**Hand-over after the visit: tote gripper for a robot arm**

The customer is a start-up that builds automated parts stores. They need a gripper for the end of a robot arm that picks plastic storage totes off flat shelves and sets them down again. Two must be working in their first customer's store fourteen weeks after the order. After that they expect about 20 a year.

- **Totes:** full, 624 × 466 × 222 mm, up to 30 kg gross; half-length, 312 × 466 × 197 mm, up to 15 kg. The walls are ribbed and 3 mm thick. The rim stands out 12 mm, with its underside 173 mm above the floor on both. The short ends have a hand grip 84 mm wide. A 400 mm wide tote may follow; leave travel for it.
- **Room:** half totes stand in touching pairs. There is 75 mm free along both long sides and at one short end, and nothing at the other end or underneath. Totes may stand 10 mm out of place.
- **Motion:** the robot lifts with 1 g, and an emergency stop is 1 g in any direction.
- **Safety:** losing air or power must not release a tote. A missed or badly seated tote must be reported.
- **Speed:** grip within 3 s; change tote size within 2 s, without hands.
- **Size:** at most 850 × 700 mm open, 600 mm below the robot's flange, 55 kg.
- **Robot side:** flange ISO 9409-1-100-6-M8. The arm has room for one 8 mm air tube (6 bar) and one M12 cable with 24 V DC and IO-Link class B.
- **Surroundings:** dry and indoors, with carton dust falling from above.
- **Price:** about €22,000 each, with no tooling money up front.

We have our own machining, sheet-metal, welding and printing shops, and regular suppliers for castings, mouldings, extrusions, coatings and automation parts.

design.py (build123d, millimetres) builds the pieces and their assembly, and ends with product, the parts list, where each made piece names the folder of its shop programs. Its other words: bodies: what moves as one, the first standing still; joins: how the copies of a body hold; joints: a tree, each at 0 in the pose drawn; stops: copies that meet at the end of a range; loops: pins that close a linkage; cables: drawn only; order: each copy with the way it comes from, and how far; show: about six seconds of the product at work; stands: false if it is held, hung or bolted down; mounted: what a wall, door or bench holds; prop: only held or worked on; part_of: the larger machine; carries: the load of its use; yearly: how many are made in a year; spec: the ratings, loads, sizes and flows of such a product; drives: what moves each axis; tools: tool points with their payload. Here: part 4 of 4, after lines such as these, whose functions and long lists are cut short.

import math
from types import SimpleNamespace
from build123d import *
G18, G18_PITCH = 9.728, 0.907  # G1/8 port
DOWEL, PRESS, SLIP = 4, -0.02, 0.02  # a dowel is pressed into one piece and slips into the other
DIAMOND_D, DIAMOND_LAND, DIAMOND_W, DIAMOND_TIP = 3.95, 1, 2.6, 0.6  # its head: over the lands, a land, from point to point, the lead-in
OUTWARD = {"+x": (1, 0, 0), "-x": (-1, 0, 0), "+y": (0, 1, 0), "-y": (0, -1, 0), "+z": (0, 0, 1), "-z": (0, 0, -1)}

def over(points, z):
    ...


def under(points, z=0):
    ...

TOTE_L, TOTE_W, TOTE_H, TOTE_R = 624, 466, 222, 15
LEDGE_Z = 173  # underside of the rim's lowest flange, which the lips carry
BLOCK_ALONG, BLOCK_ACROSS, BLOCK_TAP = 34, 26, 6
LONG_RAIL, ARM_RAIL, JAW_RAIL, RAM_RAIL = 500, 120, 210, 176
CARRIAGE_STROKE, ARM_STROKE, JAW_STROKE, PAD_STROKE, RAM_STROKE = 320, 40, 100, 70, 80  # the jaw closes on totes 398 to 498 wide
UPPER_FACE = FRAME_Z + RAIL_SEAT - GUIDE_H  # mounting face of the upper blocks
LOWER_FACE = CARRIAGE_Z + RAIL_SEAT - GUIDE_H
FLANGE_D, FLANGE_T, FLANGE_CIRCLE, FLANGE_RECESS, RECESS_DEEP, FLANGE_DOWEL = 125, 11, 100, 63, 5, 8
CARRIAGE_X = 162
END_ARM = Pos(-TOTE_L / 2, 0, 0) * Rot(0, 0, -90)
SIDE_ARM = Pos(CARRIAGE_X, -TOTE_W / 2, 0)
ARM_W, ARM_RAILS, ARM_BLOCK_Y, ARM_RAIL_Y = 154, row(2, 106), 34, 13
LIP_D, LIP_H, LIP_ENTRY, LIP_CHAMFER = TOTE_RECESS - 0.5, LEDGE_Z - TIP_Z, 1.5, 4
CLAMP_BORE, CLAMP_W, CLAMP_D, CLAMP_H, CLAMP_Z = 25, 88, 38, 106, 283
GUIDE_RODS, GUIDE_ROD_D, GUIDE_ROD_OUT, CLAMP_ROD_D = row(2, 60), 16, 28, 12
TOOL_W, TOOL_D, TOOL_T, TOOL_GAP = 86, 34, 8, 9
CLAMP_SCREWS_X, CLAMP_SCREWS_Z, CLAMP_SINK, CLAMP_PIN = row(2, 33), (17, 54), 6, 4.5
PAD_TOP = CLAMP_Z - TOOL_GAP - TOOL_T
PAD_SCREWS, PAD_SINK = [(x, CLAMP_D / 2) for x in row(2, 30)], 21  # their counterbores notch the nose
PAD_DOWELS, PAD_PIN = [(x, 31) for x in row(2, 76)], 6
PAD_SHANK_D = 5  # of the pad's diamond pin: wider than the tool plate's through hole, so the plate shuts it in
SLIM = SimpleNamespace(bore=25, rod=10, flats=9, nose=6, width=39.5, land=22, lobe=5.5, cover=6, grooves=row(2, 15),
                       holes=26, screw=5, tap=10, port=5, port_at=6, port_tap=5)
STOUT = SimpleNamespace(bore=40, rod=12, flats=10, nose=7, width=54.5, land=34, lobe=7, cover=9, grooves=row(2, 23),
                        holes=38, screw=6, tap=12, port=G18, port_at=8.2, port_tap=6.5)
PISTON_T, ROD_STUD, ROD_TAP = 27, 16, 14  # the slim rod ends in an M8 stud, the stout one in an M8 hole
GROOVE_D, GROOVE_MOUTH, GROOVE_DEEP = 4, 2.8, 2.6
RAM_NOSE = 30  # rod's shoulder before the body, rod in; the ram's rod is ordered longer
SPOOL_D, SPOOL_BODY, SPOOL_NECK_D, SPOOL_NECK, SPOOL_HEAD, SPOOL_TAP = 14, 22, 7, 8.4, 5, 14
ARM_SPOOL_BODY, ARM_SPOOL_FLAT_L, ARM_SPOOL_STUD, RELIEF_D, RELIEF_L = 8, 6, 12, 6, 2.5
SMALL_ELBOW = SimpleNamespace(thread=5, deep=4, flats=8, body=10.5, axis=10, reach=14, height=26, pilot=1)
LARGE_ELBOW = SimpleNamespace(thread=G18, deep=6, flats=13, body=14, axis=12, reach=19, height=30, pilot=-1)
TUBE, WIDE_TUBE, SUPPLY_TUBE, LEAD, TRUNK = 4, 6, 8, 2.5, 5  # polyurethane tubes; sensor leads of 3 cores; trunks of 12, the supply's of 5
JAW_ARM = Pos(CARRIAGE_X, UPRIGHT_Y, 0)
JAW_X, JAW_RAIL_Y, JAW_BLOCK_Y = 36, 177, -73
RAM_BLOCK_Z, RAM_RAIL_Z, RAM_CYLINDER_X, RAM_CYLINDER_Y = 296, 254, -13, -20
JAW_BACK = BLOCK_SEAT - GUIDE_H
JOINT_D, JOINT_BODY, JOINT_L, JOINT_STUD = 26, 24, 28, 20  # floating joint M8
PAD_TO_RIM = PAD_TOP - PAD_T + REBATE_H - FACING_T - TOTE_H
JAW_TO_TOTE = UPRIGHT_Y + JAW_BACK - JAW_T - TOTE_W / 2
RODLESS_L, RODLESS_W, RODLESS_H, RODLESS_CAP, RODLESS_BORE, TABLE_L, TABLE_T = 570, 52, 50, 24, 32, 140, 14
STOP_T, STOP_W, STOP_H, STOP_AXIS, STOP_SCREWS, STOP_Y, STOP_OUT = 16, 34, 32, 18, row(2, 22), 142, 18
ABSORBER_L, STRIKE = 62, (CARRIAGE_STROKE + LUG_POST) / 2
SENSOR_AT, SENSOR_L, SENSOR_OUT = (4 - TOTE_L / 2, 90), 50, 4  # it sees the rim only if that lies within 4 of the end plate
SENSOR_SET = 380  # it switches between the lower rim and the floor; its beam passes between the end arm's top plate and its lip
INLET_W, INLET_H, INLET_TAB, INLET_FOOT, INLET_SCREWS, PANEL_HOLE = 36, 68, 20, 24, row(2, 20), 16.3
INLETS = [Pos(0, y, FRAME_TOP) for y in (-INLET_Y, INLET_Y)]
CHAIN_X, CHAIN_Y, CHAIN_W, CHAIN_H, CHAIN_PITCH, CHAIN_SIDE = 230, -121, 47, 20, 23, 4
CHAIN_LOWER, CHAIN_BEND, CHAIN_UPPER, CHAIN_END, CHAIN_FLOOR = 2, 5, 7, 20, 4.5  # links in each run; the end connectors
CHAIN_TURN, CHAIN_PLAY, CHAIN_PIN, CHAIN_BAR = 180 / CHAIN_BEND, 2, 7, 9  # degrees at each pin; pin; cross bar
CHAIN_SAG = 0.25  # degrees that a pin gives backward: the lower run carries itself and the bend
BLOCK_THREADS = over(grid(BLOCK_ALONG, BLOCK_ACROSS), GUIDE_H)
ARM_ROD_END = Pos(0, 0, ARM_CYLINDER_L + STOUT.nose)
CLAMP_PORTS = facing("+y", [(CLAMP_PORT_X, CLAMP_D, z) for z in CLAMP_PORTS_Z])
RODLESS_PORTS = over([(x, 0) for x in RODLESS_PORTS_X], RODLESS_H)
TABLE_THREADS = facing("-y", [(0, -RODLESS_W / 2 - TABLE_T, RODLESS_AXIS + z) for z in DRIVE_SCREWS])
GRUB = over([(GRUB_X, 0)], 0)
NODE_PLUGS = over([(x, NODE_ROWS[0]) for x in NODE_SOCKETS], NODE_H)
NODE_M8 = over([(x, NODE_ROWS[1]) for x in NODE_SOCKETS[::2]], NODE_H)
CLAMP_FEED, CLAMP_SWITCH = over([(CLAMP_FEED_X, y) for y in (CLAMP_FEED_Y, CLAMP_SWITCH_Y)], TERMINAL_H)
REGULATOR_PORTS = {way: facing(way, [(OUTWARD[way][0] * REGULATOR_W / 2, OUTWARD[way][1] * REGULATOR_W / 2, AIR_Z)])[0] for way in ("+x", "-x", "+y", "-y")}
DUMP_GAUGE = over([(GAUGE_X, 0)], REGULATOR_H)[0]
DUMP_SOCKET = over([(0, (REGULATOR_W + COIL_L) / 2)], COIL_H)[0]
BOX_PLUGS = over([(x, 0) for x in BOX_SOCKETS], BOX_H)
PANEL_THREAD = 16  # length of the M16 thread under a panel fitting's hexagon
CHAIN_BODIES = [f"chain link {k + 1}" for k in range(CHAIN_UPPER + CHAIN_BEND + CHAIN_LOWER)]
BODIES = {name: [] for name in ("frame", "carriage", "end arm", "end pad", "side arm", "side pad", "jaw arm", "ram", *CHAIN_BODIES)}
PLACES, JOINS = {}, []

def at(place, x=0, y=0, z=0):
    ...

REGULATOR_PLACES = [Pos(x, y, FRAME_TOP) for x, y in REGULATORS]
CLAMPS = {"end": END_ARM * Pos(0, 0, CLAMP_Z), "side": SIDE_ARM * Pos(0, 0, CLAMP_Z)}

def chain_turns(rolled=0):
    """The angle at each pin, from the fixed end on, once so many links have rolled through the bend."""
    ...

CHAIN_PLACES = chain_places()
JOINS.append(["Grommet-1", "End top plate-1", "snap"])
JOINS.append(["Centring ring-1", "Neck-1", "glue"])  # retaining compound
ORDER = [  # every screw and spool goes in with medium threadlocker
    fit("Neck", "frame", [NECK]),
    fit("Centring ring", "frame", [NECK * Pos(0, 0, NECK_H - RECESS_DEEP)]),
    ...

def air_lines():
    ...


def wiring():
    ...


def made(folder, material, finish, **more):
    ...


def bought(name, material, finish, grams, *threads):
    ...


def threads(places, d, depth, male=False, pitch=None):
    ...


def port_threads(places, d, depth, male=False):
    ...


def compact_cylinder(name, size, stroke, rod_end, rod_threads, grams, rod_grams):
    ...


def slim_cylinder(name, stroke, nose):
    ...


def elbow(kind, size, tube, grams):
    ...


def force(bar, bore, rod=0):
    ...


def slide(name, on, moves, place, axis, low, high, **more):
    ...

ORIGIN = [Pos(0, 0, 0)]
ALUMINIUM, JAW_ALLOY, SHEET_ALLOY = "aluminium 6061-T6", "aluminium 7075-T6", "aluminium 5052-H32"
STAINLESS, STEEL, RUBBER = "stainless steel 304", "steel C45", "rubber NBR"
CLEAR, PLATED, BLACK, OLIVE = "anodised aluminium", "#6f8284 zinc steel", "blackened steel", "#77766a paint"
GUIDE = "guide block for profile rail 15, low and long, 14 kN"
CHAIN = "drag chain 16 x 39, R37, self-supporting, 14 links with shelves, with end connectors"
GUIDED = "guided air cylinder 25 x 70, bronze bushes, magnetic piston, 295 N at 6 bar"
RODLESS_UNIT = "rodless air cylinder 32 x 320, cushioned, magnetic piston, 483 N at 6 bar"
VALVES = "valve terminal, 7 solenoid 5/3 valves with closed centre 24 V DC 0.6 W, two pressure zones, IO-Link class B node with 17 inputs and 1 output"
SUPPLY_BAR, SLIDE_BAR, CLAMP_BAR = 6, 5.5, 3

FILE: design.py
CYLINDERS = {  # joint: fixed part, moving part, newtons the weaker way, mm a second
    "carriage": ("Rodless cylinder-1", "Rodless table-1", force(SLIDE_BAR, RODLESS_BORE), 300),
    "end arm": ("Arm cylinder-1", "Arm rod-1", force(SLIDE_BAR, STOUT.bore, STOUT.rod), 200),
    "end pad": ("Guided cylinder-1", "Guided slide-1", force(CLAMP_BAR, CLAMP_BORE, CLAMP_ROD_D), 150),
    "side arm": ("Arm cylinder-2", "Arm rod-2", force(SLIDE_BAR, STOUT.bore, STOUT.rod), 200),
    "side pad": ("Guided cylinder-2", "Guided slide-2", force(CLAMP_BAR, CLAMP_BORE, CLAMP_ROD_D), 150),
    "jaw arm": ("Jaw cylinder-1", "Jaw rod-1", force(CLAMP_BAR, SLIM.bore, SLIM.rod), 200),
    "ram": ("Ram cylinder-1", "Ram rod-1", force(SLIDE_BAR, SLIM.bore, SLIM.rod), 200),
}
JOINTS = [
    slide("carriage", "frame", "carriage", Pos(CARRIAGE_X, 0, UPPER_FACE), "+x", -CARRIAGE_STROKE, 0, after={"side arm": ARM_STROKE}),
    slide("end arm", "frame", "end arm", END_ARM * Pos(0, ARM_BLOCK_Y, UPPER_FACE), "-x", 0, ARM_STROKE),
    slide("end pad", "end arm", "end pad", CLAMPS["end"] * Pos(0, CLAMP_D / 2, 0), "-z", 0, PAD_STROKE),
    slide("side arm", "carriage", "side arm", SIDE_ARM * Pos(0, ARM_BLOCK_Y, LOWER_FACE), "-y", 0, ARM_STROKE),
    slide("side pad", "side arm", "side pad", CLAMPS["side"] * Pos(0, CLAMP_D / 2, 0), "-z", 0, PAD_STROKE),
    slide("jaw arm", "carriage", "jaw arm", JAW_ARM * Pos(JAW_X, JAW_BLOCK_Y, LOWER_FACE), "-y", 0, JAW_STROKE, after={"ram": RAM_STROKE}),
    slide("ram", "jaw arm", "ram", JAW_ARM * Pos(JAW_X, JAW_BACK, RAM_BLOCK_Z), "+z", 0, RAM_STROKE),
]
CHAIN_PINS = [
    {"name": f"chain pin {k + 1}", "type": "hinge", "on": on, "moves": link, "at": list(at(place)), "axis": OUTWARD["+y"],
     "range": [-CHAIN_SAG - turn, CHAIN_TURN + CHAIN_PLAY - turn], "limp": k > 0}
    for k, (on, link, place, turn) in enumerate(zip(["frame", *CHAIN_BODIES], CHAIN_BODIES, CHAIN_PLACES, chain_turns()))
]


def carriage_at(rolled):
    pins = {pin["name"]: turn - drawn for pin, turn, drawn in list(zip(CHAIN_PINS, chain_turns(rolled), chain_turns()))[1:-1]}
    return {"move": {"carriage": -min(2 * CHAIN_PITCH * rolled, CARRIAGE_STROKE), **pins}, "seconds": 0.17, "steady": True}


PAYLOAD = 30

product = {
    "name": "Tote handling gripper",
    "yearly": 20,
    "pieces": {
        "Neck": made("neck", STEEL, PLATED),
        "Centring ring": made("centring_ring", STEEL, PLATED),
        "Frame": made("frame", ALUMINIUM, CLEAR),
        "Shroud wall": made("shroud_wall", SHEET_ALLOY, OLIVE),
        "Shroud lid": made("shroud_lid", SHEET_ALLOY, OLIVE),
        "Service lid": made("service_lid", SHEET_ALLOY, OLIVE),
        **{name: made(name.lower().replace(" ", "_"), ALUMINIUM, CLEAR) for name in (
            "Carriage", "End plate", "Side plate", "End top plate", "Side top plate", "Gusset", "Pad", "Jaw upright", "Jaw top plate", "Jaw gusset",
            "Cylinder mount", "Jaw mount", "Cylinder foot", "Chain riser")},
        "Stop block": made("stop_block", ALUMINIUM, CLEAR, threads=threads(over([(0, STOP_AXIS)], STOP_T), 12, STOP_T)),
        "Side lip": made("side_lip", STAINLESS, "stainless steel"),
        "End lip": made("end_lip", STAINLESS, "stainless steel"),
        "Pad facing": made("pad_facing", RUBBER, "grey rubber"),
        "Jaw": made("jaw", JAW_ALLOY, "#6b695a anodised aluminium"),
        "Carriage lug": made("carriage_lug", STEEL, PLATED),
        "Drive fork": made("drive_fork", STEEL, PLATED),
        "End lug": made("end_lug", STEEL, PLATED),
        "Ram link": made("ram_link", STEEL, PLATED),
        "Spool": made("spool", STEEL, PLATED, threads=threads(under([(0, 0)]), 8, SPOOL_TAP)),
        "Arm spool": made("arm_spool", STEEL, PLATED, threads=threads([Pos(0, 0, -RELIEF_L)], 8, ARM_SPOOL_STUD - RELIEF_L, True)),
        "Inlet bracket": made("inlet_bracket", STAINLESS, "stainless steel"),
        **{name: bought(f"profile rail 15 x {length}", "bearing steel", finish, round(1.45 * length)) for name, length, finish in (
            ("Long rail", LONG_RAIL, BLACK), ("Arm rail", ARM_RAIL, BLACK), ("Jaw rail", JAW_RAIL, BLACK), ("Ram rail", RAM_RAIL, PLATED))},
        "Rail cap": bought("stopper clip for profile rail 15", "pom", "#d01818 plastic", 1),
        "Guide block": bought(GUIDE, "bearing steel", "ground steel", 195, threads(BLOCK_THREADS, 4, BLOCK_TAP)),
        "Block caps": bought(GUIDE, "pom", "#1c701c plastic", 11),
        "Block wipers": bought(GUIDE, "pom", "#b82020 plastic", 3),
        **compact_cylinder("Arm", STOUT, ARM_STROKE, "inside thread M8", threads([ARM_ROD_END], 8, ROD_TAP), 420, 115),
        **slim_cylinder("Jaw", JAW_STROKE, SLIM.nose), **slim_cylinder("Ram", RAM_STROKE, RAM_NOSE),
        "Guided cylinder": bought(GUIDED, "aluminium", CLEAR, 760, threads(CLAMP_PORTS, 5, 6)),
        "Guided slide": bought(GUIDED, "steel", PLATED, 740, threads(under(PAD_SCREWS, PAD_TOP - CLAMP_Z), 5, TOOL_T)),
        "Rodless cylinder": bought(RODLESS_UNIT, "aluminium", CLEAR, 2100, threads(RODLESS_PORTS, G18, 8, pitch=G18_PITCH)),
        "Rodless table": bought(RODLESS_UNIT, "aluminium", "dark grey paint", 550, threads(TABLE_THREADS, 6, TABLE_T - 1)),
        "Flow control": elbow("with a ", SMALL_ELBOW, TUBE, 12),
        "Large flow control": elbow("with a ", LARGE_ELBOW, WIDE_TUBE, 28),
        "Branch flow control": elbow("with a branch and a ", SMALL_ELBOW, TUBE, 14),
        "Large branch flow control": elbow("with a branch and a ", LARGE_ELBOW, TUBE, 30),
        "Pilot check valve": elbow("with a pilot-operated check valve and a ", SMALL_ELBOW, TUBE, 18),
        "Large pilot check valve": elbow("with a pilot-operated check valve and a ", LARGE_ELBOW, TUBE, 38),
        "Piston switch": bought("magnetic piston switch for a 4 mm round groove, 24 V DC PNP, 3-core cable", "pa6", "black plastic", 1, threads(GRUB, 2, GROOVE_DEEP + GROOVE_D / 2)),
        "Window switch": bought("teachable magnetic piston sensor for a 4 mm round groove, 50 mm range, 24 V DC PNP, 3-core cable",
                                "pa6", "black plastic", 1.5, threads(GRUB, 2, GROOVE_DEEP + GROOVE_D / 2)),
        "Floating joint": bought("floating joint M8", "steel", "blackened steel", 80, threads(ORIGIN, 8, ROD_STUD + 2), threads([Pos(0, 0, -JOINT_L)], 8, JOINT_STUD, True)),
        "Shock absorber": bought("shock absorber M12 x 1, 10 mm stroke, 10 J, with stop collar", "steel", "blackened steel", 45, threads(ORIGIN, 12, ABSORBER_L - 5, True)),
        "Tote sensor": bought(f"laser sensor M12 with background suppression, set to {SENSOR_SET} mm, 24 V DC PNP, 3-core cable", "brass", "nickel", 25, threads([Pos(0, 0, SENSOR_L - 6)], 12, SENSOR_L - 6, True)),
        "Valve terminal": bought(VALVES, "aluminium", CLEAR, 1030, threads(NODE_PLUGS, 12, 7), threads(NODE_M8, 8, 7, pitch=1), port_threads([CLAMP_SWITCH], G18, 8)),
        "Valve": bought(VALVES, "pa6", "#3a5f9a plastic", 55),
        "Regulator": bought("manifold pressure regulator 0.5 to 8 bar, inlet G1/8, 8 mm push-in outlets, with vent and reverse flow", "aluminium", "dark grey paint", 170,
                            threads([REGULATOR_PORTS["+x"], REGULATOR_PORTS["+y"]], G18, 8, pitch=G18_PITCH)),
        "Dump valve": bought("3/2 soft-start and dump valve, normally closed, 24 V DC 1.5 W, inlet G1/8, 8 mm push-in outlet, with silencer", "aluminium", "dark grey paint", 230,
                             port_threads([REGULATOR_PORTS["+x"], DUMP_GAUGE], G18, 8), threads([DUMP_SOCKET], 8, 7, pitch=1)),
        "Air fitting": bought("straight push-in fitting G1/8, 8 mm", "brass", "nickel", 12, threads(ORIGIN, G18, 6, True, G18_PITCH)),
        "Grommet": bought("rubber grommet for a 20 mm hole, 20 x 15, 3 mm panel", "rubber", "black rubber", 2),
        "Cable clip": bought("nylon P-clip for a 10 mm bundle, M4", "pa6", "light grey plastic", 0.7),
        "Pressure switch": bought("electronic pressure sensor G1/8, 0 to 10 bar, adjustable switching point, 24 V DC PNP, 3-core cable", "brass", "nickel", 45, threads(ORIGIN, G18, 6, True, G18_PITCH)),
        "Gauge": bought("pressure gauge 26 mm, G1/8, 10 bar", "brass", "black plastic", 25, threads(ORIGIN, G18, 6, True, G18_PITCH)),
        "Blanking plug": bought("push-in blanking plug 8 mm", "pbt", "blue plastic", 2),
        "Sensor box": bought("sensor distribution box, 8 sockets M8, 24 V DC 2 A", "pbt", "black plastic", 90, threads(BOX_PLUGS, 8, 7, pitch=1)),
        "Plug M8": bought("angled keyed plug M8, 3 pins, 60 V 3 A", "pa6", "black plastic", 5, threads(ORIGIN, 8, 6, True, 1)),
        "Plug M12": bought("angled keyed plug M12, 12 pins, 30 V 1.5 A", "pa6", "black plastic", 18, threads(ORIGIN, 12, 6, True)),
        "IO-Link plug": bought("angled keyed plug M12 A, 5 pins, 60 V 4 A", "pa6", "black plastic", 18, threads(ORIGIN, 12, 6, True)),
        "Air inlet": bought("bulkhead push-in union 8 mm, M16 x 1.5", "brass", "nickel", 32, threads(ORIGIN, 16, PANEL_THREAD, True)),
        "Panel plug": bought("keyed panel plug M12, 5 pins, 60 V 4 A, M16 x 1.5", "brass", "nickel", 28, threads(ORIGIN, 16, PANEL_THREAD, True)),
        **{name: bought(CHAIN, "pa6", "#8a8a8a plastic", 7) for name in ("Chain link", "Chain fixed end", "Chain moving end")},
        "Tote": {**bought("ribbed storage tote 624 x 466 x 222", "pp", "#77786b plastic", 2300), "prop": True},
        **{name: {"bought": f"ISO4762 {name.split()[1]}", "finish": "zinc steel"} for name in PLACES if name.startswith("Screw")},
        **{name: {"bought": f"ISO2338 {name.split()[1]}"} for name in PLACES if name.startswith("Dowel")},
        **{f"Diamond pin 4x{length}": bought(f"diamond locating pin, hardened and ground, shank {d} m6 x {shank:g}, head {DIAMOND_D:g} x {length - shank:g}", "steel", "ground steel", grams)
           for d, shank, length, grams in ((DOWEL, CLAMP_PIN, 8, 0.6), (PAD_SHANK_D, PAD_PIN, 12, 1.2))},
        **{name: {"bought": f"ISO10642 {name.split()[2]}"} for name in PLACES if name.startswith("Countersunk")},
        "Button screw M5x10": {"bought": "ISO7380 M5x10", "finish": "zinc steel"},
        "Grub screw M2x4": {"bought": "ISO4026 M2x4"},
        "Nut M8": {"bought": "ISO4035 M8"},
        "Lock nut M8": {"bought": "ISO7040 M8"},
        "Nut M12": {"bought": "ISO4035 M12x1"},
        "Nut M16": {"bought": "ISO4035 M16x1.5"},
    },
    "bodies": BODIES,
    "joins": JOINS,
    "joints": JOINTS + CHAIN_PINS,
    "loops": [{"between": [CHAIN_BODIES[-1], "carriage"], "at": list(at(CHAIN_PLACES[-1])), "axis": OUTWARD["+y"]}],
    "drives": [{"joint": joint, "by": [fixed, moving], "rated": newtons, "peak": newtons, "speed": speed} for joint, (fixed, moving, newtons, speed) in CYLINDERS.items()],
    "stops": [  # with a tote in the gripper, the pads and the jaw meet it first
        *[{"joint": "carriage", "at": end, "between": [f"Shock absorber-{k}", "Carriage lug-1"]} for k, end in enumerate(JOINTS[0]["range"], 1)],
        *[{"joint": joint["name"], "at": end, "between": list(CYLINDERS[joint["name"]][:2])} for joint in JOINTS[1:] for end in joint["range"]],
    ],
    "tools": [{"on": "Side lip-1", "at": [CARRIAGE_X, LIP_D / 2 - TOTE_W / 2, LEDGE_Z], "payload_kg": PAYLOAD}],
    "carries": [{"on": ["Side lip-1", "End lip-1", "End lip-2", "Jaw-1"], "newtons": 20 * PAYLOAD}],  # the robot lifts it with 1 g
    # Supply, through the panel plug from the robot's cabinet, whose controller and stop button are left out:
    #   24 V DC, 0.4 A for the bus node and the sensors; 24 V DC, 0.3 A for the coils of the valves and the dump valve, cut by the stop circuit.
    #   Without it the valves spring to their closed centres, so every slide halts where it is, and the dump valve vents regulators and terminal.
    # Filtered air, 6 bar, through the inlet and the dump valve, whose gauge is read through the service lid.
    #   Regulator 1 gives 5.5 bar to the terminal's zone for side arm, ram, end arm and carriage; its pressure switch stops the robot under 5 bar.
    #   Regulator 2 gives 3 bar to the zone for end pad, side pad and jaw arm; its pressure switch stops the robot under 2.5 bar.
    #   Pilot check valves in the cylinders' own ports keep the three arms and both pads shut if the supply fails or a tube bursts.
    #   The button on each fitting lets out what is shut in; those under the shroud lie under finger holes.
    # Valves, from the chain's side on, each with two tubes to its cylinder: end pad; side pad, jaw arm, side arm and
    #   ram (these four through the chain); end arm; carriage.
    # Frame box, by its trunk to node socket 1: two switches each of carriage, end arm and end pad; tote sensor; pressure switch 1.
    # Carriage box, by its trunk through the chain to node socket 3: two switches each of side arm, side pad, ram and jaw arm.
    # The panel plug's cable goes pin for pin to node socket 2, an IO-Link class B port (IEC 61131-9): 1 and 3 feed node and sensors,
    #   2 and 5 the coils, and 4 is the data line. The dump valve's coil and pressure switch 2 go to the node's M8 sockets.
    "cables": air_lines() + wiring(),
    "order": ORDER,
    "show": [
        {"move": {"end arm": ARM_STROKE, "side arm": ARM_STROKE, "ram": RAM_STROKE}, "seconds": 0.7},
        *[carriage_at(rolled) for rolled in (*range(1, CHAIN_UPPER), *range(CHAIN_UPPER, -1, -1))],
        # The robot is taught to come down with the tote 11 toward the open end arm, give or take 10.
        # That arm pushes it home, and the tote sensor then lets the other arms close.
        {"move": {"end arm": 0}, "seconds": 0.4},
        {"move": {"side arm": 0, "ram": 0}, "seconds": 0.5},
        {"move": {"jaw arm": JAW_TO_TOTE}, "seconds": 0.5},
        {"move": {"end pad": PAD_TO_RIM, "side pad": PAD_TO_RIM}, "seconds": 0.6},
        {"move": {"end pad": PAD_TO_RIM}, "seconds": 0.8},
        {"move": {"end pad": 0, "side pad": 0, "jaw arm": 0}, "seconds": 0.6},
    ],
    "stands": False,
    "mounted": ["Neck-1"],
    "part_of": "industrial robot",
    "spec": {
        "grams": 45000,
        "volts": 24,
        "mates": [["Neck-1", f"PCD {FLANGE_CIRCLE}"]],
        "flows": [{"of": "air", "bar": SUPPLY_BAR, "bore": 5, "in": list(at(INLETS[0], z=INLET_H + 12)), "out": list(at(REGULATOR_PLACES[0] * REGULATOR_PORTS["+x"], z=-7))}],
        "loads": [  # an emergency stop of 1 g throws the tote against an arm
            {"on": "Side plate-1", "newtons": 10 * PAYLOAD, "way": [0, -1, 0], "at": [CARRIAGE_X, -TOTE_W / 2, LEDGE_Z]},
            {"on": "End plate-1", "newtons": 10 * PAYLOAD, "way": [-1, 0, 0], "at": [-TOTE_L / 2, 0, LEDGE_Z]},
        ],
    },
}
